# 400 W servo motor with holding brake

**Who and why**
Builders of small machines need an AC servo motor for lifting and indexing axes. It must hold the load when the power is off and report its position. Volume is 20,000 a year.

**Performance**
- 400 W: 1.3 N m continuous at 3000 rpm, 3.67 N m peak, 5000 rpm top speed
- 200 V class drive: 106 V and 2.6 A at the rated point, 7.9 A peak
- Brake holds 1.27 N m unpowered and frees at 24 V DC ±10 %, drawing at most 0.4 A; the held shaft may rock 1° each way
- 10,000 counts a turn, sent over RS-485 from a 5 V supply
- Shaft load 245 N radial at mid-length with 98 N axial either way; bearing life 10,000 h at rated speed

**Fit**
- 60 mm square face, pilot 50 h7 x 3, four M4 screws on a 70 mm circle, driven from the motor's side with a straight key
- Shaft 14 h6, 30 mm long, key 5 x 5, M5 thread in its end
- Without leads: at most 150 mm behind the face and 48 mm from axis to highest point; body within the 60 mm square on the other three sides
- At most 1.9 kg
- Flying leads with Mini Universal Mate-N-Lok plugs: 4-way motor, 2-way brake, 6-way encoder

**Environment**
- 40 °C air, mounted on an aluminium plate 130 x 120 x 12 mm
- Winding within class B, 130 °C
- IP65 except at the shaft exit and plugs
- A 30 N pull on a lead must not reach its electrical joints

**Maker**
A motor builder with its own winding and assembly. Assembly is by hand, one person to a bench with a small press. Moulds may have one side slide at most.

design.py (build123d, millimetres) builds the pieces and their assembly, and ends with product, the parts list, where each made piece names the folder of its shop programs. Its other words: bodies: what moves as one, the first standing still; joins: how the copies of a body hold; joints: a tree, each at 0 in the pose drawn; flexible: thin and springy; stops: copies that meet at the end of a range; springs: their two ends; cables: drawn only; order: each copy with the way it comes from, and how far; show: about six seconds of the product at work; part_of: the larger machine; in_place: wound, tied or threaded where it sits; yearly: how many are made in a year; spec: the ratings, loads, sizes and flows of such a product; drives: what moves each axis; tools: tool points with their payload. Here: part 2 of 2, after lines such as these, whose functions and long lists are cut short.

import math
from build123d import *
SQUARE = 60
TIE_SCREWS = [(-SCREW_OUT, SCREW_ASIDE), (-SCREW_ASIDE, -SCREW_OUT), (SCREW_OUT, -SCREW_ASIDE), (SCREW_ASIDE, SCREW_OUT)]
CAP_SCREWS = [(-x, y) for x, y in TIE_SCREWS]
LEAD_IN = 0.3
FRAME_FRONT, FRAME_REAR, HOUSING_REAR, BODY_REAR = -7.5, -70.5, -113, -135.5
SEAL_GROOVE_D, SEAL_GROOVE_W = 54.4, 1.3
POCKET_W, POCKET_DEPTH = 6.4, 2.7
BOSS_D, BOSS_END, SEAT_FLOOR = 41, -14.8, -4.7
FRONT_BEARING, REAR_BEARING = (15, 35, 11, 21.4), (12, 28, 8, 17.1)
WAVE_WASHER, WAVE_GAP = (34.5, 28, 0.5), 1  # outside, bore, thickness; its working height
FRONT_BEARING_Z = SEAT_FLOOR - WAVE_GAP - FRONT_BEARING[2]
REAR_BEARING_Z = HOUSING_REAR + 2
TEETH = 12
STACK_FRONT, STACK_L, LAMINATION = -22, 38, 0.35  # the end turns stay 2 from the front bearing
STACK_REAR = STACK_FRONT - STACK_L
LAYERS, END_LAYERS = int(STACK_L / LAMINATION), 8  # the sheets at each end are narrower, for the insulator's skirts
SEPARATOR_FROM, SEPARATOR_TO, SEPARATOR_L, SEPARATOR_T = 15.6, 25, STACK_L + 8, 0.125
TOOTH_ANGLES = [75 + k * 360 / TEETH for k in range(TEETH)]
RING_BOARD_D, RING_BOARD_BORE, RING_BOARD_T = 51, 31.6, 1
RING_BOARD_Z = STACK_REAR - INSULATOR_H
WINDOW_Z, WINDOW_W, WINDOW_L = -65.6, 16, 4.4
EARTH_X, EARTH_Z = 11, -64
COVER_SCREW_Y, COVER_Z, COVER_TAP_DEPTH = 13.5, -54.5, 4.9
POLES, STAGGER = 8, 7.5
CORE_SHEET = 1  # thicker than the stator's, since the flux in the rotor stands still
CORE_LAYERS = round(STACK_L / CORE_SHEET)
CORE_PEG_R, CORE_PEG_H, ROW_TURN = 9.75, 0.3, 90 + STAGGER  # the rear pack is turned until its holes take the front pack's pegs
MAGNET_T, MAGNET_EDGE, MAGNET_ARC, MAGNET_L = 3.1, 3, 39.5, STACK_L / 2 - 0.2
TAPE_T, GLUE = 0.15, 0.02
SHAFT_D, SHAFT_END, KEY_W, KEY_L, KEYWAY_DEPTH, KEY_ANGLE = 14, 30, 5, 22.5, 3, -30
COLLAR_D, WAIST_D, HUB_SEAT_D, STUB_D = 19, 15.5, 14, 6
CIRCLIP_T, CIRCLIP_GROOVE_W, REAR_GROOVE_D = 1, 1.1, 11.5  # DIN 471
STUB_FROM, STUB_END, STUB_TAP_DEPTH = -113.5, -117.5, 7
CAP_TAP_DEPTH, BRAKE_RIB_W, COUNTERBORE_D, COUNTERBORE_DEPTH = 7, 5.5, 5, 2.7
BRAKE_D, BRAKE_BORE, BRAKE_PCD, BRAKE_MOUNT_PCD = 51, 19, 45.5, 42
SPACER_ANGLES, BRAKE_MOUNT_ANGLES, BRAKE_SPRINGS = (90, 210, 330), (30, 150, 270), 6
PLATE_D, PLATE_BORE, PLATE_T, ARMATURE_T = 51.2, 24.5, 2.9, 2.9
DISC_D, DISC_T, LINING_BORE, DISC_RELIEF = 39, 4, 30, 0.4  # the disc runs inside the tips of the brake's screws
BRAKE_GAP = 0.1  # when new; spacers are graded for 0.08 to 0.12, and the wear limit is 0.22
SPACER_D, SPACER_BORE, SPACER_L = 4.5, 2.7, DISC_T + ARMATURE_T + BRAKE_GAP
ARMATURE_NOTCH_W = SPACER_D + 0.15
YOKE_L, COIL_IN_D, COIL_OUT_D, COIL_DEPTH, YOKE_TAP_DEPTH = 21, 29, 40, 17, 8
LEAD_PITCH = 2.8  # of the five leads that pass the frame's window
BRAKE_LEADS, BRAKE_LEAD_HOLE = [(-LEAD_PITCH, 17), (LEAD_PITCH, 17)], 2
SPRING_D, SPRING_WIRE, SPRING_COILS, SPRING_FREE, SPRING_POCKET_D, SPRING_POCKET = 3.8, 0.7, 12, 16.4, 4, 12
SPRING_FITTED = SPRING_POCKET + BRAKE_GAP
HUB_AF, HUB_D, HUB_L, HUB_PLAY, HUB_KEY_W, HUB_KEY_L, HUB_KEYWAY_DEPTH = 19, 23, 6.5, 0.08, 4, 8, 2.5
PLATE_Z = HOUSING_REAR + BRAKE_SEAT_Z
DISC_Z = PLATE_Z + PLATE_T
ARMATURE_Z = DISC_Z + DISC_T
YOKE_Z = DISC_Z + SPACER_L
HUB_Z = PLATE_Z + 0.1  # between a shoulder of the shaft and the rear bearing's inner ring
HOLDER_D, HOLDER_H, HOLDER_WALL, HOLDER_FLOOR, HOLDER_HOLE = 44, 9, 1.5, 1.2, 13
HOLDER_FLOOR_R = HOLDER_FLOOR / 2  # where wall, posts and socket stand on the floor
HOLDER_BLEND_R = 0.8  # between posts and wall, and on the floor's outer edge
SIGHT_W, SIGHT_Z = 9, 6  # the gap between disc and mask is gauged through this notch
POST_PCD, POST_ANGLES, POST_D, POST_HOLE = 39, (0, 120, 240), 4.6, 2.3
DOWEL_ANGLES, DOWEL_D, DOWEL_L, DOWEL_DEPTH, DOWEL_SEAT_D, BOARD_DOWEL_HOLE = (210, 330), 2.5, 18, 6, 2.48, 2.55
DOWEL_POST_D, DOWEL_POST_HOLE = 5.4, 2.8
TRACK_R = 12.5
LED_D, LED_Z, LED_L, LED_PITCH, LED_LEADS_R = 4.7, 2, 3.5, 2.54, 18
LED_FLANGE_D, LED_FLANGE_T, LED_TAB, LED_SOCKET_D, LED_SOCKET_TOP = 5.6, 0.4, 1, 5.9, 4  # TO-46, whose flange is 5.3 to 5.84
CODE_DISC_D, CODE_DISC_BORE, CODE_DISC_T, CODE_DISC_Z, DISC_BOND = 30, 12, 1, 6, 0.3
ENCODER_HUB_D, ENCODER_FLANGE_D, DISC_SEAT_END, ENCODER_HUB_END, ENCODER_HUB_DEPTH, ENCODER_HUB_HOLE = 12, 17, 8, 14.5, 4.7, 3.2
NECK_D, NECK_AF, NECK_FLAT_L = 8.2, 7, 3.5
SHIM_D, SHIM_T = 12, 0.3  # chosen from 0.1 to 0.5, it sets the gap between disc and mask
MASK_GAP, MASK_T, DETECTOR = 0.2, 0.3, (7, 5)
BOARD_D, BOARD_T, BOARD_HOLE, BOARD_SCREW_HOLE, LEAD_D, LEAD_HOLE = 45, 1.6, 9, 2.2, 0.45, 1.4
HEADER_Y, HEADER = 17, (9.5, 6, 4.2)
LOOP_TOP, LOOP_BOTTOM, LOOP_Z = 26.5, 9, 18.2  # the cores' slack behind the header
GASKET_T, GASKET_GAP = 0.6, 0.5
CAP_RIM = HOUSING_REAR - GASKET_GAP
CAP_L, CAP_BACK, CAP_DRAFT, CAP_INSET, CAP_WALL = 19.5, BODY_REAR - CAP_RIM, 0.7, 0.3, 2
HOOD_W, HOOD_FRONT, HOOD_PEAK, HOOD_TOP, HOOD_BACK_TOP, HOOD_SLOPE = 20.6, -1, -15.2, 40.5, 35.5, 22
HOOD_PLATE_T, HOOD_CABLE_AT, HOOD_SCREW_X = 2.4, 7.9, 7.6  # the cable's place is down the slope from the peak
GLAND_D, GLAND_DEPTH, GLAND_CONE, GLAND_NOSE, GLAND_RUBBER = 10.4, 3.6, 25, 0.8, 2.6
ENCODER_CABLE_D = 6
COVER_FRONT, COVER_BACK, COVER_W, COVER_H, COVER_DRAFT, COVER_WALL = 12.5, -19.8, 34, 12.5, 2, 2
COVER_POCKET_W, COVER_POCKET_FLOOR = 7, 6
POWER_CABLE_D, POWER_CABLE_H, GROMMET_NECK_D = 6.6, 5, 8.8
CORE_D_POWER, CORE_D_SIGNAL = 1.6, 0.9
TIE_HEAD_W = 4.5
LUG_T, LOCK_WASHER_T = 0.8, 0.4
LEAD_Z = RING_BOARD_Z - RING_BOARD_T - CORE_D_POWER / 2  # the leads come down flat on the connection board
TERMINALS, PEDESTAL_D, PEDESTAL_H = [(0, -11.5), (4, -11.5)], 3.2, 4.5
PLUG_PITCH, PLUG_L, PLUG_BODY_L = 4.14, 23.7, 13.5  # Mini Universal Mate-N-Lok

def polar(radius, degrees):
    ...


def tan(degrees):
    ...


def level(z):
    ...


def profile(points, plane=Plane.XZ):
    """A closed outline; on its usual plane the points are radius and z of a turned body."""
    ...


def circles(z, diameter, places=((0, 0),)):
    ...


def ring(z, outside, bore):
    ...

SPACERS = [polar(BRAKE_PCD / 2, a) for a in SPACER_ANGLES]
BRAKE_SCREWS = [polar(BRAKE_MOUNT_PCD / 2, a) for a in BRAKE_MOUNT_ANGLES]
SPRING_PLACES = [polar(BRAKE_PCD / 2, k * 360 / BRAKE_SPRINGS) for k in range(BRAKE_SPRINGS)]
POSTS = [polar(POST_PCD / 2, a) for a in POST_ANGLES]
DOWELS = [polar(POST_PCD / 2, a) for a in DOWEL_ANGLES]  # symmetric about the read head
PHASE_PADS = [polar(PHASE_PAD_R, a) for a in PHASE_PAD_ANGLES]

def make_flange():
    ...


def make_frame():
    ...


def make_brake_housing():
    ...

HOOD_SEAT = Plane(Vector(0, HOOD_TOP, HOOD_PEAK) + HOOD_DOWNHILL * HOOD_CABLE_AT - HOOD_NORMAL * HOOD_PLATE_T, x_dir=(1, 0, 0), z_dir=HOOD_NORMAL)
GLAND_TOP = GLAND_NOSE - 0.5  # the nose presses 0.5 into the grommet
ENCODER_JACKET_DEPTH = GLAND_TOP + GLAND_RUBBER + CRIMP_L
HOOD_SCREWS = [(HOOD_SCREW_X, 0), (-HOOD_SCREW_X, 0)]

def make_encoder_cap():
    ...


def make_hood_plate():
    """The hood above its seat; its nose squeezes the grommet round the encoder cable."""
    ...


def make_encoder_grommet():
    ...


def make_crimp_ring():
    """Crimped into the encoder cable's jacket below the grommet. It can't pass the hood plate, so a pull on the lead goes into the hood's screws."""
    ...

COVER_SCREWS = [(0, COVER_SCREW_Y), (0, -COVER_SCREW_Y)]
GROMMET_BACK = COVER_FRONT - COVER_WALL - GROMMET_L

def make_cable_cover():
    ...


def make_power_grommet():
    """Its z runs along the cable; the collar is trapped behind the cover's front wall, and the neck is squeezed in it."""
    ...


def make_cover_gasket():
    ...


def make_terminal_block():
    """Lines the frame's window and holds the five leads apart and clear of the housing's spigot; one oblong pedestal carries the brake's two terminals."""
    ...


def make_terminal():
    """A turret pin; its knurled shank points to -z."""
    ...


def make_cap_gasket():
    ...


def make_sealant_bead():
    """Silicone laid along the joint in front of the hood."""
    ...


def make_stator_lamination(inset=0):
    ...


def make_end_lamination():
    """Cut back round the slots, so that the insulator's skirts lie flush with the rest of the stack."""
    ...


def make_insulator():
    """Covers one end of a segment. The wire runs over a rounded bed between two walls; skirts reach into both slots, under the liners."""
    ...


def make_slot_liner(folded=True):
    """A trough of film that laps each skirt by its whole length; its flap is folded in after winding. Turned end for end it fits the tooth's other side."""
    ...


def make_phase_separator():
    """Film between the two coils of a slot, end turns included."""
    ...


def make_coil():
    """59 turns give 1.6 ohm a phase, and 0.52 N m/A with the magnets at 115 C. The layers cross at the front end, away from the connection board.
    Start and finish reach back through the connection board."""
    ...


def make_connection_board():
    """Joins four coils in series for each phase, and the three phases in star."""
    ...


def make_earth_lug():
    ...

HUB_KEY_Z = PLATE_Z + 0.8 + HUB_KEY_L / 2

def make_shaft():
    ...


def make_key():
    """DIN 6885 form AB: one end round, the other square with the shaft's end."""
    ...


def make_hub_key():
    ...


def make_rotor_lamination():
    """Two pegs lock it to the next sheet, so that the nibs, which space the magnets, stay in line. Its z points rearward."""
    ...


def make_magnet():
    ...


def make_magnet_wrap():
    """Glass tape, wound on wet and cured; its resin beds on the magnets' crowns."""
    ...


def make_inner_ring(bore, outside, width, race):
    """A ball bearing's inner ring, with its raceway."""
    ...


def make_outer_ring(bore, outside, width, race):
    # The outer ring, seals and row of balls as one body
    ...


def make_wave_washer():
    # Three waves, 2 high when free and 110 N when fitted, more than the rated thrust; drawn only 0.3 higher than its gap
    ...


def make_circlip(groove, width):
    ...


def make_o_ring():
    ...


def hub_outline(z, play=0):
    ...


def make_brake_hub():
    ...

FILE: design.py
def friction_disc(stock=0):
    """It bears only outside its relieved middle, at a mean radius of 17.3. stock lies on both faces until they are turned."""
    with BuildPart() as disc:
        extrude(circles(-stock, DISC_D), amount=DISC_T + 2 * stock, taper=1)
        for z, way in ((DISC_RELIEF, -1), (DISC_T - DISC_RELIEF, 1)):
            revolve(profile([(0, z), (LINING_BORE / 2 - DISC_RELIEF, z), (LINING_BORE / 2 + 1, z + way * (DISC_RELIEF + 1)), (0, z + way * (DISC_RELIEF + 1))]), Axis.Z, mode=Mode.SUBTRACT)
        extrude(hub_outline(DISC_RELIEF, HUB_PLAY), amount=DISC_T, taper=-0.6, mode=Mode.SUBTRACT)
    return disc.part


def make_friction_disc():
    return friction_disc()


def make_brake_plate():
    """The fixed friction face. Its rim is the brake's pilot in the housing, and its threads take the screws from there."""
    with BuildPart() as plate:
        extrude(ring(0, PLATE_D, PLATE_BORE), amount=PLATE_T)
        extrude(circles(0, SPACER_BORE, SPACERS), amount=PLATE_T, mode=Mode.SUBTRACT)
        extrude(circles(0, 2.5, BRAKE_SCREWS), amount=PLATE_T, mode=Mode.SUBTRACT)
    return plate.part


def make_armature():
    """Three notches ride on the spacers, which take the braking torque."""
    with BuildPart() as armature:
        with BuildSketch() as outline:
            Circle(BRAKE_D / 2 - 0.25)
            with PolarLocations(BRAKE_PCD / 2 + 2.8, 3, SPACER_ANGLES[0]):
                SlotCenterToCenter(6, ARMATURE_NOTCH_W, mode=Mode.SUBTRACT)
            fillet([v for v in outline.vertices() if math.hypot(v.X, v.Y) > BRAKE_D / 2 - 0.26 and abs(v.Y) > 1], 1.5)
            Circle(BRAKE_BORE / 2, mode=Mode.SUBTRACT)
        extrude(amount=ARMATURE_T)
    return armature.part


def make_spacer():
    with BuildPart() as spacer:
        extrude(ring(0, SPACER_D, SPACER_BORE), amount=SPACER_L)
    return spacer.part


def make_brake_yoke():
    """The pot magnet; its pole face is z = 0."""
    with BuildPart() as yoke:
        extrude(ring(0, BRAKE_D, BRAKE_BORE), amount=YOKE_L)
        extrude(ring(0, COIL_OUT_D, COIL_IN_D), amount=COIL_DEPTH, mode=Mode.SUBTRACT)
        extrude(circles(0, SPRING_POCKET_D, SPRING_PLACES), amount=SPRING_POCKET, mode=Mode.SUBTRACT)
        extrude(circles(0, 2.5, SPACERS), amount=YOKE_TAP_DEPTH, mode=Mode.SUBTRACT)
        extrude(circles(0, BRAKE_LEAD_HOLE, BRAKE_LEADS), amount=YOKE_L, mode=Mode.SUBTRACT)
    return yoke.part


def make_brake_coil():
    """At 130 C and 21.6 V its 285 ampere-turns pull the armature with 340 N across the new gap, and with 190 N across the worn one."""
    with BuildPart() as coil:
        extrude(ring(0, COIL_OUT_D - 0.2, COIL_IN_D + 0.2), amount=COIL_DEPTH - 0.5)
    return coil.part


def make_brake_spring():
    # Six give 176 N; on two faces that holds 2.1 N m, and the rated 1.27 down to a friction of 0.21. The coil is drawn as a tube
    with BuildPart() as spring:
        extrude(ring(0, SPRING_D, SPRING_D - 2 * SPRING_WIRE), amount=SPRING_FITTED)
    return spring.part


# ---------------------------------------------------------------- encoder


def encoder_hub_outline():
    start, end = HOUSING_REAR - STUB_FROM + SHIM_T, ENCODER_HUB_END
    sleeve, flange, seat, neck = ENCODER_HUB_D / 2, ENCODER_FLANGE_D / 2, CODE_DISC_BORE / 2 - DISC_BOND, NECK_D / 2
    return [(sleeve, start), (sleeve, CODE_DISC_Z - 1.5), (flange, CODE_DISC_Z - 1.5), (flange, CODE_DISC_Z), (seat, CODE_DISC_Z), (seat, DISC_SEAT_END - LEAD_IN),
            (seat - LEAD_IN, DISC_SEAT_END), (neck, DISC_SEAT_END), (neck, end - LEAD_IN), (neck - LEAD_IN, end)]


def make_encoder_hub():
    """Its neck stands through the board. While direct current holds the rotor on a pole, a spanner on the flats turns it until the commutation
    signal switches; the end screw then clamps it against the shim on the shaft's shoulder."""
    outline, bore = encoder_hub_outline(), STUB_D / 2
    start, end = outline[0][1], outline[-1][1]
    hole, drilled, floor = ENCODER_HUB_HOLE / 2, bore - 0.1, start + ENCODER_HUB_DEPTH
    with BuildPart() as hub:
        revolve(profile([*outline, (hole, end), (hole, floor + (drilled - hole) * tan(31)), (drilled, floor), (drilled, floor - 0.5), (bore, floor - 0.5),
                         (bore, start + 0.5), (bore + 0.5, start)]), Axis.Z)
        with BuildSketch(level(end)):
            with GridLocations(0, NECK_AF + 2, 1, 2):
                Rectangle(NECK_D, 2)
        extrude(amount=-NECK_FLAT_L, mode=Mode.SUBTRACT)
    return hub.part


def make_code_disc():
    """Centred on the hub's bore by its own tracks, to 0.005, then bonded. The elastic adhesive, 0.3 thick round the spigot, takes up the hub's growth."""
    with BuildPart() as disc:
        extrude(ring(0, CODE_DISC_D, CODE_DISC_BORE), amount=CODE_DISC_T)
        chamfer(disc.edges().filter_by(GeomType.CIRCLE).sort_by(SortBy.RADIUS)[:2], 0.25)
    return disc.part


def led_tab(z, play=0):
    with BuildSketch(level(z)) as sketch:
        with Locations((0, -TRACK_R)):
            with PolarLocations(LED_FLANGE_D / 2, 1, -45):
                Rectangle(2 * LED_TAB + play, LED_TAB + play)
    return sketch.sketch


def holder_room():
    """All that is hollow above the holder's floor: the dust ring's inside and its sight notch, less the posts and the LED's socket."""
    height, socket = HOLDER_H - HOLDER_FLOOR, [(0, -TRACK_R)]
    with BuildPart() as room:
        extrude(circles(HOLDER_FLOOR, HOLDER_D - 2 * HOLDER_WALL - 0.4), amount=height, taper=-0.7)
        extrude(circles(HOLDER_FLOOR, POST_D, POSTS), amount=height, taper=0.7, mode=Mode.SUBTRACT)
        extrude(circles(HOLDER_FLOOR, DOWEL_POST_D, DOWELS), amount=height, taper=0.7, mode=Mode.SUBTRACT)
        fillet([e for e in room.edges() if e.bounding_box().size.Z > height / 2], HOLDER_BLEND_R)
        extrude(circles(HOLDER_FLOOR, LED_SOCKET_D + 2.4, socket), amount=LED_SOCKET_TOP - HOLDER_FLOOR, taper=1, mode=Mode.SUBTRACT)
        fillet(room.edges().group_by(Axis.Z)[0], HOLDER_FLOOR_R)
        extrude(circles(LED_Z, LED_SOCKET_D, socket), amount=LED_L, taper=-0.6)
        extrude(led_tab(LED_Z, 0.8), amount=LED_L, taper=-1)
        with BuildSketch(level(HOLDER_FLOOR)):
            with Locations((0, -TRACK_R - 2.5)):
                Rectangle(LED_PITCH + 0.8, 6)
        extrude(amount=LED_L + 1, taper=-1)
        with BuildSketch(level(SIGHT_Z)):
            with Locations((0, 1 - HOLDER_D / 2)):
                Rectangle(SIGHT_W, 4)
        extrude(amount=HOLDER_H - SIGHT_Z, taper=-3)
        extrude(circles(0, POST_HOLE, POSTS), amount=HOLDER_H, taper=-0.6)
        extrude(circles(0, DOWEL_POST_HOLE, DOWELS), amount=HOLDER_H, taper=-0.6)
        extrude(circles(0, HOLDER_HOLE), amount=HOLDER_FLOOR, taper=-2)
    return room.part


def make_encoder_holder():
    with BuildPart() as holder:
        extrude(circles(HOLDER_H, HOLDER_D + 0.2), amount=-HOLDER_H, taper=0.7)
        fillet(holder.edges().group_by(Axis.Z)[0], HOLDER_BLEND_R)  # small enough to leave the posts a flat foot
        add(holder_room(), mode=Mode.SUBTRACT)
    return holder.part


LED_PADS = [(x, -LED_LEADS_R) for x in (LED_PITCH / 2, -LED_PITCH / 2)]


def make_led():
    """A TO-46 emitter with a collimating window; its leads are formed round the disc, and plug into the board once the dowels guide it."""
    low = LED_Z - 0.45
    with BuildPart() as led:
        extrude(circles(LED_Z, LED_D, [(0, -TRACK_R)]), amount=LED_L)
        chamfer(led.edges().group_by(Axis.Z)[-1], 0.4)
        extrude(circles(LED_Z, LED_FLANGE_D, [(0, -TRACK_R)]), amount=LED_FLANGE_T)
        extrude(led_tab(LED_Z), amount=LED_FLANGE_T)
        for x, y in LED_PADS:
            with Locations((x, -TRACK_R, low - 0.25)):
                Box(0.4, 0.4, 1, align=(Align.CENTER, Align.CENTER, Align.MIN))
            with Locations((x, (y - TRACK_R) / 2, low)):
                Box(0.4, -y - TRACK_R, 0.4)
        extrude(circles(low - 0.2, LEAD_D, LED_PADS), amount=HOLDER_H + BOARD_T + 0.6 - low)
    return led.part


def make_lamp_socket():
    """A pin receptacle with a funnel, whose collar lies under the board."""
    lead, shell = LEAD_D / 2, LEAD_HOLE / 2 - GLUE
    with BuildPart() as socket:
        revolve(profile([(lead, 0.2), (shell, -0.4), (shell + 0.25, -0.4), (shell + 0.25, 0), (shell, 0), (shell, 3), (lead, 3)]), Axis.Z)
    return socket.part


def make_dowel():
    with BuildPart() as dowel:
        extrude(circles(0, DOWEL_D), amount=DOWEL_L)
        chamfer(dowel.edges().filter_by(GeomType.CIRCLE), LEAD_IN)
    return dowel.part


DETECTOR_Z = CODE_DISC_Z + CODE_DISC_T + MASK_GAP + MASK_T


def make_detector():
    with BuildPart() as chip:
        Box(*DETECTOR, HOLDER_H - DETECTOR_Z, align=(Align.CENTER, Align.CENTER, Align.MIN))
    return chip.part


def make_mask():
    """Set under a microscope from the board's two dowel holes, to 0.01, and bonded there."""
    with BuildPart() as mask:
        Box(DETECTOR[0] - 1, DETECTOR[1] - 1, MASK_T, align=(Align.CENTER, Align.CENTER, Align.MIN))
    return mask.part


def make_encoder_board():
    with BuildPart() as board:
        extrude(ring(0, BOARD_D, BOARD_HOLE), amount=BOARD_T)
        extrude(circles(0, BOARD_SCREW_HOLE, POSTS), amount=BOARD_T, mode=Mode.SUBTRACT)
        extrude(circles(0, BOARD_DOWEL_HOLE, DOWELS), amount=BOARD_T, mode=Mode.SUBTRACT)
        extrude(circles(0, LEAD_HOLE, LED_PADS), amount=BOARD_T, mode=Mode.SUBTRACT)
    return board.part


def make_header():
    """A keyed 5-way side-entry header with its plug in it; the wires enter from -y."""
    with BuildPart() as header:
        Box(*HEADER, align=(Align.CENTER, Align.CENTER, Align.MIN))
        with BuildSketch(Plane((0, -HEADER[1] / 2, HEADER[2] / 2), x_dir=(1, 0, 0), z_dir=(0, -1, 0))):
            with GridLocations(1.25, 1, 5, 1):
                Rectangle(1, 1.4)
        extrude(amount=-2, mode=Mode.SUBTRACT)
    return header.part


# ---------------------------------------------------------------- plugs and screws


def cavities(columns, rows):
    return [((i - (columns - 1) / 2) * PLUG_PITCH, (j - (rows - 1) / 2) * PLUG_PITCH) for j in range(rows) for i in range(columns)]


def make_plug(columns, rows):
    """The wires enter at z = 0, the silos point along +z, and the latch lies on the +y side."""
    width, height = columns * PLUG_PITCH + 1.5, rows * PLUG_PITCH + 1.5
    top = height / 2
    with BuildPart() as plug:
        with BuildSketch():
            RectangleRounded(width, height, 0.5)
        extrude(amount=PLUG_BODY_L)
        with BuildSketch():  # finger ridges
            RectangleRounded(width + 1.4, height - 1.6, 0.4)
        extrude(amount=1.6)
        with BuildSketch(level(PLUG_BODY_L)):
            with Locations(*cavities(columns, rows)):
                RectangleRounded(3.7, 3.7, 0.9)
        extrude(amount=PLUG_L - PLUG_BODY_L)
        latch = [(top, 10.5), (top + 1.8, 10.5), (top + 2.3, 4), (top + 3.4, 4), (top + 3, 12), (top + 2.6, 19.5), (top + 1.4, 22),
                 (top + 0.3, 19.5), (top + 1.6, 19.3), (top + 1.7, 12.5), (top, 12.5)]
        extrude(profile(latch, Plane.YZ), amount=1.7, both=True)
        extrude(circles(0, 3, cavities(columns, rows)), amount=4, mode=Mode.SUBTRACT)
        extrude(circles(PLUG_L, 2.6, cavities(columns, rows)), amount=-8, mode=Mode.SUBTRACT)
    return plug.part


def make_sleeve(cable, neck, length):
    """Shrunk over the end of the jacket at z = 0, and down onto the cores."""
    wall, r, n = 0.5, cable / 2, neck / 2
    inside = [(r, -8), (r, 2), (n, length * 0.7), (n, length)]
    with BuildPart() as sleeve:
        revolve(profile([*inside, *[(x + wall, z) for x, z in reversed(inside)]]), Axis.Z)
    return sleeve.part


def shank(d, length):
    return [(0, -length), (0.38 * d, -length), (d / 2, 0.12 * d - length), (d / 2, 0)]


def make_socket_screw(d, length):
    """ISO 4762."""
    head, key = {2.5: (4.5, 2), 3: (5.5, 2.5)}[d]
    with BuildPart() as screw:
        revolve(profile([*shank(d, length), (head / 2, 0), (head / 2, 0.9 * d), (head / 2 - 0.25, d), (0, d)]), Axis.Z)
        with BuildSketch(level(d)):
            RegularPolygon(key / 2, 6, major_radius=False)
        extrude(amount=-d / 2, mode=Mode.SUBTRACT)
    return screw.part


def domed(outline, head, rim, height, crown):
    with BuildSketch(Plane.XZ) as sketch:
        with BuildLine():
            Polyline((crown / 2, height), (0, height), *outline, (head / 2, 0), (head / 2, rim))
            RadiusArc((head / 2, rim), (crown / 2, height), -0.45 * head)
        make_face()
    return sketch.sketch


def make_button_screw(length):
    """ISO 7380, M3."""
    with BuildPart() as screw:
        revolve(domed(shank(3, length), 5.7, 0.25, 1.65, 2.5), Axis.Z)
        with BuildSketch(level(1.65)):
            RegularPolygon(1, 6, major_radius=False)
        extrude(amount=-1.1, mode=Mode.SUBTRACT)
    return screw.part


def make_pan_screw(d, length, pointed=False):
    """ISO 7045, or a tapping screw, with a cross recess."""
    head, height = {2: (4, 1.6), 2.2: (4.2, 1.8), 2.5: (5, 2.1), 3: (5.6, 2.4)}[d]
    outline = [(0, -length), (0.2, -length), (d / 2, 0.8 * d - length), (d / 2, 0)] if pointed else shank(d, length)
    with BuildPart() as screw:
        revolve(domed(outline, head, 0.45 * height, height, 0.57 * head), Axis.Z)
        for plane in (Plane.XZ, Plane.YZ):
            extrude(profile([(0.27 * head, height), (-0.27 * head, height), (-0.3, 0.3 * height), (0.3, 0.3 * height)], plane), amount=0.1 * d, both=True, mode=Mode.SUBTRACT)
    return screw.part


def make_shim():
    with BuildPart() as shim:
        extrude(ring(0, SHIM_D, STUB_D), amount=SHIM_T)
    return shim.part


def make_lock_washer():
    """DIN 6798 A, M3, pressed flat."""
    with BuildPart() as washer:
        with BuildSketch():
            Circle(3)
            Circle(1.6, mode=Mode.SUBTRACT)
            with PolarLocations(3, 9):
                Rectangle(1.6, 0.3, mode=Mode.SUBTRACT)
        extrude(amount=LOCK_WASHER_T)
    return washer.part


def make_cable_tie():
    """Drawn tight on the power cable's jacket and cut off; its head bears on the cover's cross wall."""
    with BuildPart() as tie:
        Cylinder(POWER_CABLE_D / 2 + 1, 2.5)
        with Locations((-POWER_CABLE_D / 2 - 2, 0)):
            Box(3.6, 4.5, TIE_HEAD_W)
        Cylinder(POWER_CABLE_D / 2, TIE_HEAD_W, mode=Mode.SUBTRACT)
    return tie.part


# ---------------------------------------------------------------- places

MOTOR = Location(Plane.YZ) * Pos(0, SQUARE / 2, 0)  # the shaft points along +x
ROTOR = MOTOR * Rot(0, 0, KEY_ANGLE)
REARWARD = Rot(0, 180, 0)
ENCODER = MOTOR * Pos(0, 0, HOUSING_REAR) * REARWARD
CAP = MOTOR * Pos(0, 0, CAP_RIM)
HOOD = CAP * Location(HOOD_SEAT)
COVER = Pos(COVER_Z, 0, SQUARE + GASKET_GAP)
LUG = Pos(EARTH_Z, EARTH_X, SQUARE) * Rot(0, 0, -50)
BLOCK = Pos(WINDOW_Z, 0, SQUARE)
SEGMENTS = [MOTOR * Rot(0, 0, a) * Pos(0, 0, STACK_REAR + STACK_L / 2) for a in TOOTH_ANGLES]
END_FOR_END = (Rot(0, 0, 0), Rot(180, 0, 0))
ROWS = [ROTOR * Pos(0, 0, STACK_FRONT - (row + 1) * STACK_L / 2) * Rot(0, 0, row * ROW_TURN) for row in (0, 1)]
SLOT_ANGLES = [a + 180 / TEETH for a in TOOTH_ANGLES]
SLOTS = [MOTOR * Rot(0, 0, a) * Pos((SEPARATOR_FROM + SEPARATOR_TO) / 2, -SEPARATOR_T / 2, STACK_REAR + STACK_L / 2) for a in SLOT_ANGLES]
SHEETS = [Pos(0, 0, k * STACK_L / LAYERS - STACK_L / 2) for k in range(LAYERS)]  # their varnish makes up the stack's length


def aimed(at, along, up):
    """A place with its z along a direction and its y toward up."""
    return Location(Plane(at, x_dir=Vector(up).cross(Vector(along)), z_dir=along))


POWER_SLEEVE = aimed((26, 63.5, 18.5), (-0.82, 0.57, -0.04), (0, 0, 1))
ENCODER_SLEEVE = aimed((57, 56, 27), (0.02, 0.57, -0.82), (1, 0, 0))
MOTOR_PLUG = aimed((-11.5, 77.5, 17), (-0.91, 0.4, 0.08), (0, 0, -1))
BRAKE_PLUG = aimed((-11.5, 91.5, 19), (-0.98, 0.15, 0.1), (0, 0.3, -1))
ENCODER_PLUG = aimed((32, 58, 1.5 * PLUG_PITCH + 1.45), (-0.91, -0.41, 0), (0.41, -0.91, 0))
POWER_SLEEVE_L, ENCODER_SLEEVE_L = 15, 12

if __name__ == "__main__":
    stator_lamination, end_lamination, rotor_lamination, magnet = make_stator_lamination(), make_end_lamination(), make_rotor_lamination(), make_magnet()
    insulator, liner, separator, coil = make_insulator(), make_slot_liner(), make_phase_separator(), make_coil()
    o_ring, spacer, spring, terminal, dowel, lamp_socket = make_o_ring(), make_spacer(), make_brake_spring(), make_terminal(), make_dowel(), make_lamp_socket()
    flange_screw, tie_screw, spacer_screw, brake_screw = make_button_screw(10), make_socket_screw(3, 50), make_socket_screw(2.5, 16), make_socket_screw(2.5, 10)
    cap_screw, cover_screw, board_screw, hood_screw = make_pan_screw(2.5, 25), make_pan_screw(2.5, 10), make_pan_screw(2, 14), make_pan_screw(2.2, 8, True)
    assembly = Compound(children=[
        MOTOR * Pos(0, 0, FRAME_REAR) * make_frame(),  # Frame-1
        MOTOR * make_flange(),  # Flange-1
        MOTOR * Pos(0, 0, HOUSING_REAR) * make_brake_housing(),  # Brake housing-1
        *[MOTOR * Pos(0, 0, z) * o_ring for z in (FRAME_FRONT - SEAL_GROOVE_W / 2, FRAME_REAR + SEAL_GROOVE_W / 2)],  # O-ring
        *[MOTOR * Pos(x, y, -POCKET_DEPTH) * flange_screw for x, y in TIE_SCREWS],  # Flange screw
        *[MOTOR * Pos(x, y, HOUSING_REAR) * REARWARD * tie_screw for x, y in TIE_SCREWS],  # Tie screw
        *[place * sheet * stator_lamination for place in SEGMENTS for sheet in SHEETS[END_LAYERS:-END_LAYERS]],  # Stator lamination
        *[place * sheet * end_lamination for place in SEGMENTS for sheet in SHEETS[:END_LAYERS] + SHEETS[-END_LAYERS:]],  # End lamination
        *[place * turn * Pos(0, 0, STACK_L / 2) * insulator for place in SEGMENTS for turn in END_FOR_END],  # Insulator
        *[place * turn * liner for place in SEGMENTS for turn in END_FOR_END],  # Slot liner
        *[place * coil for place in SEGMENTS],  # Coil
        *[place * Location(Plane.ZX) * separator for place in SLOTS],  # Phase separator
        MOTOR * Pos(0, 0, RING_BOARD_Z - RING_BOARD_T) * make_connection_board(),  # Connection board-1
        ROTOR * make_shaft(),  # Shaft-1
        ROTOR * Pos(SHAFT_D / 2 - KEYWAY_DEPTH, 0, SHAFT_END) * make_key(),  # Key-1
        *[row * Pos(0, 0, STACK_L / 2 - k * CORE_SHEET) * REARWARD * rotor_lamination for row in ROWS for k in range(CORE_LAYERS // 2)],  # Rotor lamination
        *[row * Rot(0, 0, k * 360 / POLES) * Pos(0, 0, (STACK_L / 2 - MAGNET_L) / 2) * magnet for row in ROWS for k in range(POLES)],  # Magnet
        ROTOR * Pos(0, 0, STACK_REAR) * make_magnet_wrap(),  # Magnet wrap-1
        ROTOR * Pos(0, 0, FRONT_BEARING_Z) * make_inner_ring(*FRONT_BEARING),  # Front bearing inner-1
        MOTOR * Pos(0, 0, FRONT_BEARING_Z) * make_outer_ring(*FRONT_BEARING),  # Front bearing outer-1
        MOTOR * Pos(0, 0, SEAT_FLOOR - WAVE_GAP / 2) * make_wave_washer(),  # Wave washer-1
        ROTOR * Pos(0, 0, REAR_BEARING_Z) * make_inner_ring(*REAR_BEARING),  # Rear bearing inner-1
        MOTOR * Pos(0, 0, REAR_BEARING_Z) * make_outer_ring(*REAR_BEARING),  # Rear bearing outer-1
        ROTOR * Pos(0, 0, REAR_BEARING_Z - CIRCLIP_T) * make_circlip(REAR_GROOVE_D, 1.8),  # Bearing circlip-1
        ROTOR * Pos(HUB_SEAT_D / 2 - HUB_KEYWAY_DEPTH, 0, HUB_KEY_Z) * make_hub_key(),  # Hub key-1
        ROTOR * Pos(0, 0, HUB_Z) * make_brake_hub(),  # Brake hub-1
        MOTOR * Pos(0, 0, PLATE_Z) * make_brake_plate(),  # Brake plate-1
        ROTOR * Pos(0, 0, DISC_Z) * make_friction_disc(),  # Friction disc-1
        MOTOR * Pos(0, 0, ARMATURE_Z) * make_armature(),  # Armature-1
        *[MOTOR * Pos(x, y, DISC_Z) * spacer for x, y in SPACERS],  # Spacer
        *[MOTOR * Pos(x, y, ARMATURE_Z + ARMATURE_T) * spring for x, y in SPRING_PLACES],  # Brake spring
        MOTOR * Pos(0, 0, YOKE_Z) * make_brake_yoke(),  # Brake yoke-1
        MOTOR * Pos(0, 0, YOKE_Z + 0.5) * make_brake_coil(),  # Brake coil-1
        *[MOTOR * Pos(x, y, PLATE_Z) * REARWARD * spacer_screw for x, y in SPACERS],  # Spacer screw
        *[MOTOR * Pos(x, y, HOUSING_REAR + COUNTERBORE_DEPTH) * REARWARD * brake_screw for x, y in BRAKE_SCREWS],  # Brake screw
        *[ENCODER * Pos(x, y, -DOWEL_DEPTH) * dowel for x, y in DOWELS],  # Encoder dowel
        ENCODER * make_encoder_holder(),  # Encoder holder-1
        ENCODER * make_led(),  # Infrared LED-1
        ENCODER * make_encoder_hub(),  # Encoder hub-1
        ENCODER * Pos(0, 0, CODE_DISC_Z) * make_code_disc(),  # Code disc-1
        MOTOR * Pos(0, 0, STUB_FROM - SHIM_T) * make_shim(),  # Hub shim-1
        ENCODER * Pos(0, 0, ENCODER_HUB_END) * make_socket_screw(3, 16),  # Hub screw-1
        ENCODER * Pos(0, 0, HOLDER_H) * make_encoder_board(),  # Encoder board-1
        *[ENCODER * Pos(x, y, HOLDER_H) * lamp_socket for x, y in LED_PADS],  # Lamp socket
        ENCODER * Pos(0, -TRACK_R, DETECTOR_Z) * make_detector(),  # Photodetector-1
        ENCODER * Pos(0, -TRACK_R, DETECTOR_Z - MASK_T) * make_mask(),  # Slit mask-1
        ENCODER * Pos(0, HEADER_Y, HOLDER_H + BOARD_T) * make_header(),  # Board connector-1
        *[ENCODER * Pos(x, y, HOLDER_H + BOARD_T) * board_screw for x, y in POSTS],  # Board screw

        MOTOR * Pos(0, 0, HOUSING_REAR - GASKET_T) * make_cap_gasket(),  # Cap gasket-1
        CAP * make_encoder_cap(),  # Encoder cap-1
        *[CAP * Pos(x, y, -CAP_L) * REARWARD * cap_screw for x, y in CAP_SCREWS],  # Cap screw
        HOOD * Pos(0, 0, -GLAND_TOP) * make_encoder_grommet(),  # Encoder grommet-1
        HOOD * Pos(0, 0, -GLAND_TOP - GLAND_RUBBER) * make_crimp_ring(),  # Crimp ring-1
        HOOD * make_hood_plate(),  # Hood plate-1
        *[HOOD * Pos(x, y, HOOD_PLATE_T) * hood_screw for x, y in HOOD_SCREWS],  # Hood screw
        Pos(CAP_RIM + HOOD_FRONT + 1.7, 0, SQUARE - CAP_INSET) * Rot(0, 0, 90) * make_sealant_bead(),  # Sealant bead-1
        LUG * make_earth_lug(),  # Earth lug-1
        LUG * Pos(0, 0, LUG_T) * make_lock_washer(),  # Earth washer-1
        LUG * Pos(0, 0, LUG_T + LOCK_WASHER_T) * make_pan_screw(3, 5),  # Earth screw-1
        BLOCK * make_terminal_block(),  # Terminal block-1
        *[BLOCK * Pos(x, y, PEDESTAL_H) * terminal for x, y in TERMINALS],  # Brake terminal
        COVER * Location(Plane.YZ.offset(GROMMET_BACK - 1.4 - TIE_HEAD_W / 2)) * Pos(0, POWER_CABLE_H) * make_cable_tie(),  # Cable tie-1
        COVER * Pos(0, 0, -GASKET_GAP) * make_cover_gasket(),  # Cover gasket-1
        COVER * Location(Plane.YZ.offset(GROMMET_BACK)) * make_power_grommet(),  # Power grommet-1
        COVER * make_cable_cover(),  # Cable cover-1
        *[COVER * Pos(x, y, COVER_POCKET_FLOOR) * cover_screw for x, y in COVER_SCREWS],  # Cover screw
        POWER_SLEEVE * make_sleeve(POWER_CABLE_D, 5, POWER_SLEEVE_L),  # Power sleeve-1
        ENCODER_SLEEVE * make_sleeve(ENCODER_CABLE_D, 3, ENCODER_SLEEVE_L),  # Encoder sleeve-1
        MOTOR_PLUG * make_plug(2, 2),  # Motor plug-1
        BRAKE_PLUG * make_plug(1, 2),  # Brake plug-1
        ENCODER_PLUG * make_plug(3, 2),  # Encoder plug-1
    ])


def copies(name, count, first=1):
    return [f"{name}-{k}" for k in range(first, first + count)]


def made(folder, material, finish, **more):
    return {"folder": folder, "material": material, "finish": finish, **more}


def put(names, way, travel, **more):
    return {"put": [names] if isinstance(names, str) else names, "from": list(way), "travel": travel, **more}


def world(place, point):
    return [round(v, 2) for v in (place * Pos(*point)).position]


def heading(place, direction=(0, 0, 1)):
    return [round(v, 3) for v in (place * Pos(*direction)).position - place.position]


def cable(d, finish, points, start, end):
    """A lead through points; between its ends it heads from the point before toward the point after."""
    spots = [Vector(*p) for p in points]
    inner = [((b - a).normalized() * (c - b).length + (c - b).normalized() * (b - a).length) for a, b, c in zip(spots, spots[1:], spots[2:])]
    ways = [Vector(*start), *inner, Vector(*end)]
    return {"d": d, "finish": finish, "through": [["stator", [round(v, 2) for v in p], [round(v, 3) for v in w.normalized()]] for p, w in zip(spots, ways)]}


FRONT, REAR, UP, DOWN = (1, 0, 0), (-1, 0, 0), (0, 0, 1), (0, 0, -1)
BLACK = "#1f1d1c plastic"
MIDDLE_LAYERS = LAYERS - 2 * END_LAYERS
STACKS = [copies("End lamination", END_LAYERS, 1 + 2 * k * END_LAYERS) + copies("Stator lamination", MIDDLE_LAYERS, 1 + k * MIDDLE_LAYERS)
          + copies("End lamination", END_LAYERS, 1 + (2 * k + 1) * END_LAYERS) for k in range(TEETH)]
CORE = copies("Rotor lamination", CORE_LAYERS)
PACKS = [CORE[:CORE_LAYERS // 2], CORE[CORE_LAYERS // 2:]]
MAGNETS = copies("Magnet", 2 * POLES)
SPRINGS = copies("Brake spring", BRAKE_SPRINGS)


def outward(degrees):
    return heading(MOTOR, (*polar(1, degrees), 0))


def segment_steps(k):
    """The sheets are stacked in their die."""
    a = TOOTH_ANGLES[k]
    return [{"put": [STACKS[k][0]]}, *[put(name, FRONT, 3) for name in STACKS[k][1:]],
            put(f"Insulator-{2 * k + 1}", FRONT, 6), put(f"Insulator-{2 * k + 2}", REAR, 6),
            put(f"Slot liner-{2 * k + 1}", outward(a + 90), 8), put(f"Slot liner-{2 * k + 2}", outward(a - 90), 8), {"put": [f"Coil-{k + 1}"], "in_place": "wound"}]


def segment_joins(k):
    stack, coil, middle = STACKS[k], f"Coil-{k + 1}", LAYERS // 2
    # Each seam between two stacks runs along all the sheets, of which the middle one is named
    return [*[[a, b, "press"] for a, b in zip(stack, stack[1:])],
            [stack[middle], STACKS[k - 1][middle], "weld"],  # by laser, on the outside, while a collet closes the ring on a mandrel
            # Insulators, liners and separators are trapped by the winding, and its varnish bonds them
            [f"Insulator-{2 * k + 1}", stack[-1], "glue"], [f"Insulator-{2 * k + 2}", stack[0], "glue"],
            *[[f"Slot liner-{2 * k + side}", coil, "glue"] for side in (1, 2)], [f"Phase separator-{k + 1}", f"Slot liner-{2 * k + 1}", "glue"],
            [coil, f"Insulator-{2 * k + 1}", "glue"], [coil, "Connection board-1", "solder"]]


def routed(d, finish, corners):
    """A lead along straight runs, with a bend of three diameters' radius at each corner."""
    spots = [Vector(*p) for p in corners]
    ways = [(b - a).normalized() for a, b in zip(spots, spots[1:])]
    through = [(spots[0], ways[0])]
    for corner, before, after in zip(spots[1:], ways, ways[1:]):
        reach = 3 * d * tan(before.get_angle(after) / 2)
        through += [(corner - before * reach, before), (corner + after * reach, after)]
    through.append((spots[-1], ways[-1]))
    return {"d": d, "finish": finish, "through": [["stator", [round(v, 2) for v in p], [round(v, 3) for v in w]] for p, w in through]}


# Each core of the power cable: colour, its angle in the jacket, and its plug and cavity
JACKET_END = (COVER_Z + GROMMET_BACK - 5.5, 0, SQUARE + GASKET_GAP + POWER_CABLE_H)
POWER_CORES = [("red", 30, MOTOR_PLUG, cavities(2, 2)[2]), ("white", 270, MOTOR_PLUG, cavities(2, 2)[3]), ("black", 210, MOTOR_PLUG, cavities(2, 2)[0]),
               ("yellow", 90, BRAKE_PLUG, cavities(1, 2)[0]), ("yellow", 150, BRAKE_PLUG, cavities(1, 2)[1]), ("green", 330, MOTOR_PLUG, cavities(2, 2)[1])]
SIGNAL_CORES = ["white", "black", "light blue", "purple", "grey"]
SOLDER_H = PEDESTAL_H + 3  # where the brake coil's leads meet their terminals; the cable's core lies above the lead at the first, and level with it at the second


def inner_core(k):
    """From the jacket's end, in one length: a phase through the terminal block to its pad, a brake core to its terminal, earth to its lug."""
    colour, angle, _, _ = POWER_CORES[k]
    y, z = polar(1.7, angle)
    start, finish = (JACKET_END[0], y, JACKET_END[2] + z), f"{colour} plastic"
    if colour == "green":
        return cable(CORE_D_POWER, finish, [start, world(LUG, (8.5, 0, 1.4)), world(LUG, (5, 0, 1.4))], REAR, heading(LUG, REAR))
    if colour == "yellow":
        x, row = TERMINALS[k - len(PHASE_PADS)]
        height = SOLDER_H + (CORE_D_POWER if x == 0 else 0)
        return routed(CORE_D_POWER, finish, [start, (start[0] - 1.5, *start[1:]), world(BLOCK, (x + 3, y - 3, height)), world(BLOCK, (x + 0.5, row + 0.5, height))])
    across, (pad_x, pad_y) = 2 * LEAD_PITCH * (1 - k), PHASE_PADS[k]
    way = [start, (start[0] - 1.5, *start[1:]), (LEAD_Z, across, SQUARE + 6.5)]
    knee = [(LEAD_Z, across, SQUARE / 2 + pad_y + 4)] if across else []
    return routed(CORE_D_POWER, finish, [*way, *knee, world(MOTOR, (pad_x, pad_y, LEAD_Z))])


def brake_lead(k):
    """From the brake coil through the terminal block to its terminal."""
    (across, y), (x, row) = BRAKE_LEADS[k], TERMINALS[k]
    way = [world(MOTOR, (across, y, YOKE_Z + COIL_DEPTH)), world(MOTOR, (across, y, LEAD_Z)), (LEAD_Z, across, SQUARE + SOLDER_H)]
    return routed(CORE_D_POWER, "yellow plastic", [*way, world(BLOCK, (x - 0.5, row + 0.5, SOLDER_H))])


def outer_core(k):
    """From the jacket's end in the sleeve to its contact."""
    colour, _, plug, cavity = POWER_CORES[k]
    x, y = polar(1.65, (270, 210, 330, 90, 150, 30)[k])
    points = [world(POWER_SLEEVE, (x, y, 0)), world(POWER_SLEEVE, (x, y, POWER_SLEEVE_L)), world(plug, (*cavity, 0)), world(plug, (*cavity, 4))]
    return cable(CORE_D_POWER, f"{colour} plastic", points, heading(POWER_SLEEVE), heading(plug))


def signal_cores(k):
    """One core of the encoder cable: its end at the board connector, with a loop that lets it be plugged in before the cap goes on, and its end at the plug."""
    finish, (x, y) = f"{SIGNAL_CORES[k]} plastic", polar(1, 90 + 72 * (k - 2))
    across, height = (k - 2) * 1.25, HOLDER_H + BOARD_T + HEADER[2] / 2
    start = world(HOOD, (*polar(1.7, 90 + 45 * (k - 2)), -ENCODER_JACKET_DEPTH))
    loop = [(LOOP_TOP - 5, LOOP_Z), (LOOP_BOTTOM, LOOP_Z), (LOOP_BOTTOM, height), (HEADER_Y - HEADER[1] / 2 + 2, height)]
    inside = [start, (*start[:2], SQUARE / 2 + LOOP_TOP), *[world(ENCODER, (across, *point)) for point in loop]]
    cavity = cavities(3, 2)[k]
    outside = [world(ENCODER_SLEEVE, (x, y, 0)), world(ENCODER_SLEEVE, (x, y, ENCODER_SLEEVE_L)), world(ENCODER_PLUG, (*cavity, -3)), world(ENCODER_PLUG, (*cavity, 4))]
    return [routed(CORE_D_SIGNAL, finish, inside), cable(CORE_D_SIGNAL, finish, outside, heading(ENCODER_SLEEVE), heading(ENCODER_PLUG))]


product = {
    "name": "AC servo motor, 400 W, with brake and encoder",
    "yearly": 20000,
    "pieces": {
        "Frame": made("frame", "aluminium 6063-T6", "aluminium"),
        "Flange": made("flange", "aluminium A380", "aluminium"),
        "Brake housing": made("brake_housing", "aluminium A380", "cast aluminium"),
        "Stator lamination": made("stator_lamination", "electrical steel M270-35A", "steel"),
        "End lamination": made("end_lamination", "electrical steel M270-35A", "steel"),
        "Insulator": made("insulator", "PBT-GF30 V0", "white plastic"),
        "Slot liner": made("slot_liner", "PET", "white plastic", set=True),
        "Phase separator": made("phase_separator", "PET", "white plastic"),
        "Terminal block": made("terminal_block", "PBT-GF30 V0", "white plastic"),
        "Connection board": made("connection_board", "FR4", "green plastic"),
        "Shaft": made("shaft", "steel C45", "steel"),
        "Rotor lamination": made("rotor_lamination", "steel DC01", "steel"),
        "Brake hub": made("brake_hub", "sintered steel", "steel"),
        "Brake plate": made("brake_plate", "steel DC01", "zinc steel"),
        "Friction disc": made("friction_disc", "bakelite", "#4a3b2c plastic"),  # a phenolic lining compound, friction 0.35
        "Armature": made("armature", "steel DC01", "zinc steel"),
        "Spacer": made("spacer", "cold-heading steel C10C", "zinc steel"),
        "Brake spring": made("brake_spring", "spring steel", "steel"),
        "Brake yoke": made("brake_yoke", "sintered steel", "steel"),  # soft magnetic iron, without carbon
        "Encoder holder": made("encoder_holder", "PBT-GF30", BLACK),
        "Encoder hub": made("encoder_hub", "aluminium 6061-T6", "aluminium"),
        "Encoder board": made("encoder_board", "FR4", "green plastic"),
        "Cap gasket": made("cap_gasket", "rubber FKM", "#cfd0cb plastic"),
        "Encoder cap": made("encoder_cap", "PBT-GF30 V0", BLACK),
        "Encoder grommet": made("encoder_grommet", "rubber NBR", "black rubber"),
        "Hood plate": made("hood_plate", "PBT-GF30 V0", BLACK),
        "Cover gasket": made("cover_gasket", "rubber FKM", "#cfd0cb plastic"),
        "Power grommet": made("power_grommet", "rubber FKM", "black rubber"),
        "Cable cover": made("cable_cover", "PBT-GF30 V0", BLACK),
        "Coil": {"bought": "enamelled copper winding wire 0.56 mm, grade 1, class F, 59 turns", "material": "copper", "finish": "copper", "grams": 12.7},
        "Brake coil": {"bought": "brake solenoid coil 24 V 8.6 W, 1260 turns of 0.212 mm copper", "material": "copper", "finish": "copper", "grams": 45},
        "Magnet": {"bought": "NdFeB arc magnet N48SH, nickel plated", "material": "steel", "finish": "nickel", "grams": 3.9},
        "Magnet wrap": {"bought": "glass fibre banding tape, resin impregnated", "material": "fabric", "finish": "#d8cfa0 plastic", "grams": 1},  # rigid once cured
        "Front bearing inner": {"bought": "BEARING 6202"},
        "Front bearing outer": {"bought": "BEARING 6202"},
        "Rear bearing inner": {"bought": "BEARING 6001"},
        "Rear bearing outer": {"bought": "BEARING 6001"},
        "Wave washer": {"bought": "wave spring washer 28 x 34.5 x 0.5, 2 high, for bearing 6202", "material": "spring steel", "finish": "blackened steel", "flexible": True},
        "Key": {"bought": "parallel key DIN 6885 C 5 x 5 x 22.5", "material": "steel C45", "finish": "steel"},
        "Hub key": {"bought": "parallel key DIN 6885 A 4 x 4 x 8", "material": "steel C45", "finish": "steel"},
        "Bearing circlip": {"bought": "circlip DIN 471 12 x 1", "material": "spring steel", "finish": "blackened steel", "flexible": True},
        "O-ring": {"bought": "ORING 54x1", "material": "rubber FKM"},
        "Flange screw": {"bought": "ISO7380 M3x10", "finish": "blackened steel"},
        "Tie screw": {"bought": "ISO4762 M3x50", "finish": "blackened steel"},
        "Spacer screw": {"bought": "ISO4762 M2.5x16"},
        "Brake screw": {"bought": "ISO4762 M2.5x10"},
        "Hub screw": {"bought": "ISO4762 M3x16"},
        "Encoder dowel": {"bought": "ISO2338 2.5x18"},
        "Hub shim": {"bought": "shim DIN 988 6 x 12 x 0.3", "material": "steel DC01", "finish": "steel"},
        "Board screw": {"bought": "ISO7045 M2x14"},
        "Cap screw": {"bought": "ISO7045 M2.5x25", "finish": "blackened steel"},
        "Hood screw": {"bought": "TAPPING 2.2x8", "finish": "blackened steel"},
        "Cover screw": {"bought": "ISO7045 M2.5x10", "finish": "blackened steel"},
        "Earth screw": {"bought": "ISO7045 M3x5"},
        "Earth lug": {"bought": "crimp ring terminal M3, 0.5 mm2", "material": "brass C260", "finish": "tin"},
        "Earth washer": {"bought": "serrated lock washer DIN 6798 A 3.2", "material": "spring steel", "finish": "zinc steel"},
        "Brake terminal": {"bought": "turret solder terminal 1.2 mm, knurled, for pressing in", "material": "brass C360", "finish": "tin"},
        "Crimp ring": {"bought": "cable crimp ring 6 x 7.2 x 3", "material": "brass C260", "finish": "tin"},
        "Lamp socket": {"bought": "pin receptacle for 0.45 mm leads, solder mount", "material": "brass C360", "finish": "gold"},
        "Cable tie": {"bought": "cable tie 2.5 x 100, heat stabilised", "material": "PA6", "finish": "white plastic"},
        "Code disc": {"bought": "glass code disc 30 x 12 x 1, 2500 lines with index and commutation tracks", "material": "glass", "finish": "clear"},
        "Slit mask": {"bought": "glass reticle for 2500 lines", "material": "glass", "finish": "clear"},
        "Infrared LED": {"bought": "infrared LED 850 nm 20 mA, TO-46, collimated, rated to 125 C", "finish": "gold", "grams": 0.3},
        "Photodetector": {"bought": "photodiode array with comparators, 3.3 V, 6 channels, rated to 125 C", "finish": "black plastic", "grams": 0.2},
        "Board connector": {"bought": "JST GH 5-way header with plug, 1 A, rated to 105 C", "finish": "white plastic", "material": "PA6", "grams": 0.4},
        "Sealant bead": {"bought": "silicone sealant", "material": "silicone", "finish": "#b9b49a plastic"},
        "Power sleeve": {"bought": "heat-shrink sleeve 9.5 mm", "material": "rubber", "finish": "black rubber"},
        "Encoder sleeve": {"bought": "heat-shrink sleeve 6.4 mm", "material": "rubber", "finish": "black rubber"},
        "Motor plug": {"bought": "Mini Universal Mate-N-Lok plug, 4-way, 600 V 9 A, with contacts", "material": "PA6", "finish": "#ece7d6 plastic", "grams": 2.5},
        "Brake plug": {"bought": "Mini Universal Mate-N-Lok plug, 2-way, 600 V 9 A, with contacts", "material": "PA6", "finish": "#ece7d6 plastic", "grams": 1.5},
        "Encoder plug": {"bought": "Mini Universal Mate-N-Lok plug, 6-way, with contacts", "material": "PA6", "finish": "#ece7d6 plastic", "grams": 3.5},
    },
    "bodies": {
        "stator": ["Frame-1"],
        # The friction disc turns with the rotor, but slides on its hub by half the brake's gap
        "rotor": ["Shaft-1", "Key-1", *CORE, *MAGNETS, "Magnet wrap-1", "Front bearing inner-1", "Rear bearing inner-1", "Bearing circlip-1", "Hub key-1",
                  "Brake hub-1", "Friction disc-1", "Encoder hub-1", "Code disc-1", "Hub shim-1", "Hub screw-1"],
        "armature": ["Armature-1"],
    },
    "joins": [
        *[join for k in range(TEETH) for join in segment_joins(k)],
        [STACKS[0][LAYERS // 2], "Frame-1", "press"],  # the frame is shrunk over the whole welded ring, for which one sheet is named
        *[[name, "Shaft-1", "press"] for name in CORE], *[[a, b, "press"] for pack in PACKS for a, b in zip(pack, pack[1:])],
        # Each magnet is glued to all the laminations of its row, of which the middle one is named
        *[[name, CORE[CORE_LAYERS // 4 + k // POLES * CORE_LAYERS // 2], "glue"] for k, name in enumerate(MAGNETS)],
        *[["Magnet wrap-1", name, "glue"] for name in MAGNETS],
        ["Front bearing inner-1", "Shaft-1", "press"], ["Rear bearing inner-1", "Shaft-1", "press"],
        ["Rear bearing outer-1", "Brake housing-1", "glue"],  # retaining compound, good to 175 C
        ["Key-1", "Shaft-1", "press"], ["Hub key-1", "Shaft-1", "press"],
        ["Brake coil-1", "Brake yoke-1", "glue"],
        ["Code disc-1", "Encoder hub-1", "glue"], ["Slit mask-1", "Photodetector-1", "glue"], ["Infrared LED-1", "Encoder holder-1", "glue"],
        *[[name, "Encoder board-1", "solder"] for name in ("Lamp socket-1", "Lamp socket-2", "Photodetector-1", "Board connector-1")],
        *[[name, "Brake housing-1", "press"] for name in copies("Encoder dowel", 2)],
        ["Terminal block-1", "Frame-1", "glue"], *[[name, "Terminal block-1", "press"] for name in copies("Brake terminal", 2)],
        # Thread locker
        ["Hub screw-1", "Shaft-1", "glue"], *[[name, "Brake yoke-1", "glue"] for name in copies("Spacer screw", 3)], *[[name, "Brake plate-1", "glue"] for name in copies("Brake screw", 3)],
        ["Sealant bead-1", "Brake housing-1", "glue"],
    ],
    "joints": [
        {"name": "shaft", "type": "hinge", "on": "stator", "moves": "rotor", "at": world(MOTOR, (0, 0, 0)), "axis": FRONT},
        {"name": "brake", "type": "slide", "on": "stator", "moves": "armature", "at": world(MOTOR, (0, 0, ARMATURE_Z)), "axis": FRONT, "range": [0, BRAKE_GAP]},
    ],
    "stops": [{"joint": "brake", "at": 0, "between": ["Armature-1", "Friction disc-1"]}, {"joint": "brake", "at": BRAKE_GAP, "between": ["Armature-1", "Brake yoke-1"]}],
    "springs": [{"copy": name, "from": ["armature", world(MOTOR, (x, y, ARMATURE_Z + ARMATURE_T))], "to": ["stator", world(MOTOR, (x, y, YOKE_Z + SPRING_POCKET))]}
                for name, (x, y) in zip(SPRINGS, SPRING_PLACES)],
    "drives": [{"joint": "shaft", "by": ["Coil-1", "Magnet-1"], "rated": 1.3, "peak": 3.67, "speed": 30000, "brake": True}],
    "tools": [{"on": "Shaft-1", "at": world(MOTOR, (0, 0, SHAFT_END / 2)), "payload_kg": 25}],
    # Supplies, all from the servo drive's cabinet, which has the fuses and the overload trip. Its stop circuit cuts motor and brake supply; the springs then hold the shaft.
    #   Motor: three-phase inverter, 106 V, 2.6 A (7.9 A peak). Motor plug, 0.5 mm2 cores red U, white V and black W, through the terminal block to the connection board, twelve coils in star.
    #   Earth: motor plug, green-yellow core, lug, lock washer and a screw of its own on the frame. The lug's seat and the frame's ends are not anodised.
    #   Brake: relay output, 24 V DC, 0.36 A, either polarity. Brake plug, two yellow cores, two terminals on the block, the brake coil's double-insulated 600 V leads.
    #   Encoder: 5 V DC, 60 mA. Encoder plug; white 5 V, black 0 V, blue and purple RS-485 pair, grey shield; board connector; LED and detector on the board.
    "cables": [
        cable(POWER_CABLE_D, "black rubber", [JACKET_END, (COVER_Z + COVER_FRONT + 2, 0, JACKET_END[2]), (-22, -0.5, 66.8), (-4, -1, 67), (10, -1.5, 65.3), (22, -1.5, 61),
                                              (33, 0, 54.5), (44, 4, 46), (53, 13, 36), (55.5, 26, 27.5), (50, 41, 22), (40, 52.5, 19.5),
                                              world(POWER_SLEEVE, (0, 0, -8)), world(POWER_SLEEVE, (0, 0, 0))], FRONT, heading(POWER_SLEEVE)),
        cable(ENCODER_CABLE_D, "black rubber", [world(HOOD, (0, 0, -ENCODER_JACKET_DEPTH)), world(HOOD, (0, 0, 0)), (-114.5, 0, 74), (-104, 0.5, 77.7), (-90, 1, 80.5), (-71, 2, 83.7), (-48, 5, 85),
                                                (-28, 8.5, 84.5), (-9, 12.5, 82.3), (8, 17, 78), (23, 23, 70), (36, 30, 59), (48, 39, 47),
                                                world(ENCODER_SLEEVE, (0, 0, -8)), world(ENCODER_SLEEVE, (0, 0, 0))], heading(HOOD), heading(ENCODER_SLEEVE)),
        *[core(k) for k in range(len(POWER_CORES)) for core in (inner_core, outer_core)],
        *[brake_lead(k) for k in range(len(TERMINALS))],
        *[core for k in range(len(SIGNAL_CORES)) for core in signal_cores(k)],
    ],
    "order": [
        *[{"group": f"segment {k + 1}", "steps": segment_steps(k)} for k in range(TEETH)],
        {"group": "wound stator", "steps": [{"put": ["@segment 1"]}, *[put(f"@segment {k + 1}", REAR, 55) for k in range(1, TEETH)],
                                            put(copies("Phase separator", TEETH), REAR, 50), put("Connection board-1", REAR, 6)]},
        *[{"group": f"pack {row + 1}", "steps": [{"put": [pack[0]]}, *[put(name, REAR, 3) for name in pack[1:]]]} for row, pack in enumerate(PACKS)],
        {"group": "rotor", "steps": [
            {"put": ["Shaft-1"]}, put("@pack 1", REAR, 105), put("@pack 2", REAR, 85),
            *[put(name, outward(KEY_ANGLE + k // POLES * ROW_TURN + k * 360 / POLES), 8) for k, name in enumerate(MAGNETS)],
            {"put": ["Magnet wrap-1"], "in_place": "wound"},
            put(["Front bearing inner-1", "Front bearing outer-1"], FRONT, 50), put("Hub key-1", outward(KEY_ANGLE), 8)]},
        # The brake is built in the open, pole face up, round its own hub, which is centred on the yoke's bore. Its gap is gauged from the side
        {"group": "brake", "steps": [
            {"put": ["Brake yoke-1"]}, put("Brake coil-1", REAR, 20), put(SPRINGS, REAR, 15), put("Armature-1", REAR, 6), put(copies("Spacer", 3), REAR, 10),
            put("Friction disc-1", REAR, 8), put("Brake hub-1", REAR, 8), put("Brake plate-1", REAR, 6), put(copies("Spacer screw", 3), REAR, 18)]},
        {"group": "housing", "steps": [{"put": ["Brake housing-1"]}, put(copies("Encoder dowel", 2), REAR, 10), put("O-ring-2", FRONT, 6)]},
        {"group": "end shield", "steps": [{"put": ["Flange-1"]}, put("O-ring-1", REAR, 10), put("Wave washer-1", REAR, 14)]},
        {"group": "terminals", "steps": [{"put": ["Terminal block-1"]}, put(copies("Brake terminal", 2), UP, 5)]},
        {"group": "code wheel", "steps": [{"put": ["Encoder hub-1"]}, put("Code disc-1", REAR, 12)]},
        {"group": "lamp", "steps": [{"put": ["Encoder holder-1"]}, put("Infrared LED-1", REAR, 12)]},
        {"group": "read head", "steps": [{"put": ["Encoder board-1"]}, put("Board connector-1", REAR, 6), put(copies("Lamp socket", 2), FRONT, 5),
                                         put("Photodetector-1", FRONT, 5), put("Slit mask-1", FRONT, 5)]},
        {"group": "cap", "steps": [{"put": ["Encoder cap-1"]}, put("Crimp ring-1", heading(HOOD), 10), put("Encoder grommet-1", heading(HOOD), 8),
                                   put("Hood plate-1", heading(HOOD), 6), put(copies("Hood screw", 2), heading(HOOD), 11)]},
        {"group": "framed stator", "steps": [
            {"put": ["Frame-1"]},
            put("@wound stator", REAR, 58),  # into the frame at 150 C, on a mandrel whose blade in a slot clocks the pads to the window
            put("@terminals", UP, 8)]},  # the phase cores are led down through it, and soldered from the frame's open end
        {"put": ["@rotor"]},  # the motor is built up round the rotor, whose drive end stands in a nest on the press's bed
        put("@framed stator", REAR, 118),  # on a guide, so that the magnets can't strike the bore
        put("@end shield", FRONT, 48),
        put(copies("Flange screw", 4), FRONT, 14),
        put("@brake", REAR, 50),  # by hand and in full view: the hub slides over its key, and the leads are drawn up through the block
        put(["Rear bearing inner-1", "Rear bearing outer-1"], REAR, 18),  # pressed by its inner ring; the shaft's end face bears on the nest, so no ball takes the force
        put("Bearing circlip-1", REAR, 12),
        put("@housing", REAR, 52),  # with the brake freed by 24 V, so that its plate can find the pilot and the fork
        put(copies("Tie screw", 4), REAR, 54), put(copies("Brake screw", 3), REAR, 16),
        put("Cover gasket-1", UP, 12), put("Earth lug-1", UP, 5), put("Earth washer-1", UP, 5), put("Earth screw-1", UP, 8),
        put("Power grommet-1", UP, 6), {"put": ["Cable tie-1"], "in_place": "tied"},
        put("Cable cover-1", UP, 15), put(copies("Cover screw", 2), UP, 18),
        put("Hub shim-1", REAR, 8), put("@lamp", REAR, 14), put("@code wheel", REAR, 14), put("@read head", REAR, 10), put(copies("Board screw", 3), REAR, 18),
        put("Hub screw-1", REAR, 18),  # last, once the hub is turned to the poles
        put("Cap gasket-1", REAR, 20), put("@cap", REAR, 22), put(copies("Cap screw", 4), REAR, 28),
        {"put": ["Sealant bead-1"], "in_place": "poured"},
        put("Power sleeve-1", heading(POWER_SLEEVE), 8), put("Encoder sleeve-1", heading(ENCODER_SLEEVE), 8),
        put(["Motor plug-1", "Brake plug-1", "Encoder plug-1"], UP, 20),
        put("Key-1", outward(KEY_ANGLE), 8),
    ],
    "show": [
        {"move": {"brake": BRAKE_GAP}, "seconds": 0.4},
        {"move": {"shaft": 90}, "seconds": 0.7},
        {"move": {"shaft": 180}, "seconds": 0.7},
        {"move": {"shaft": 1260}, "seconds": 2.4, "steady": True},
        {"move": {"shaft": 720}, "seconds": 1.5},
        {"move": {"brake": 0}, "seconds": 0.4},
    ],
    "part_of": "servo axis of a machine, with its drive",
    "spec": {"grams": 1700, "volts": 106, "watts": 400, "ip": 65, "mates": [["Flange-1", "PCD 70"]],
             "loads": [{"on": "Shaft-1", "newtons": 245, "way": DOWN, "at": world(MOTOR, (0, 0, SHAFT_END / 2))},
                       {"on": "Shaft-1", "newtons": 98, "way": REAR, "at": world(MOTOR, (0, 0, SHAFT_END))},
                       {"joint": "shaft", "newton_metres": 3.67}]},
}
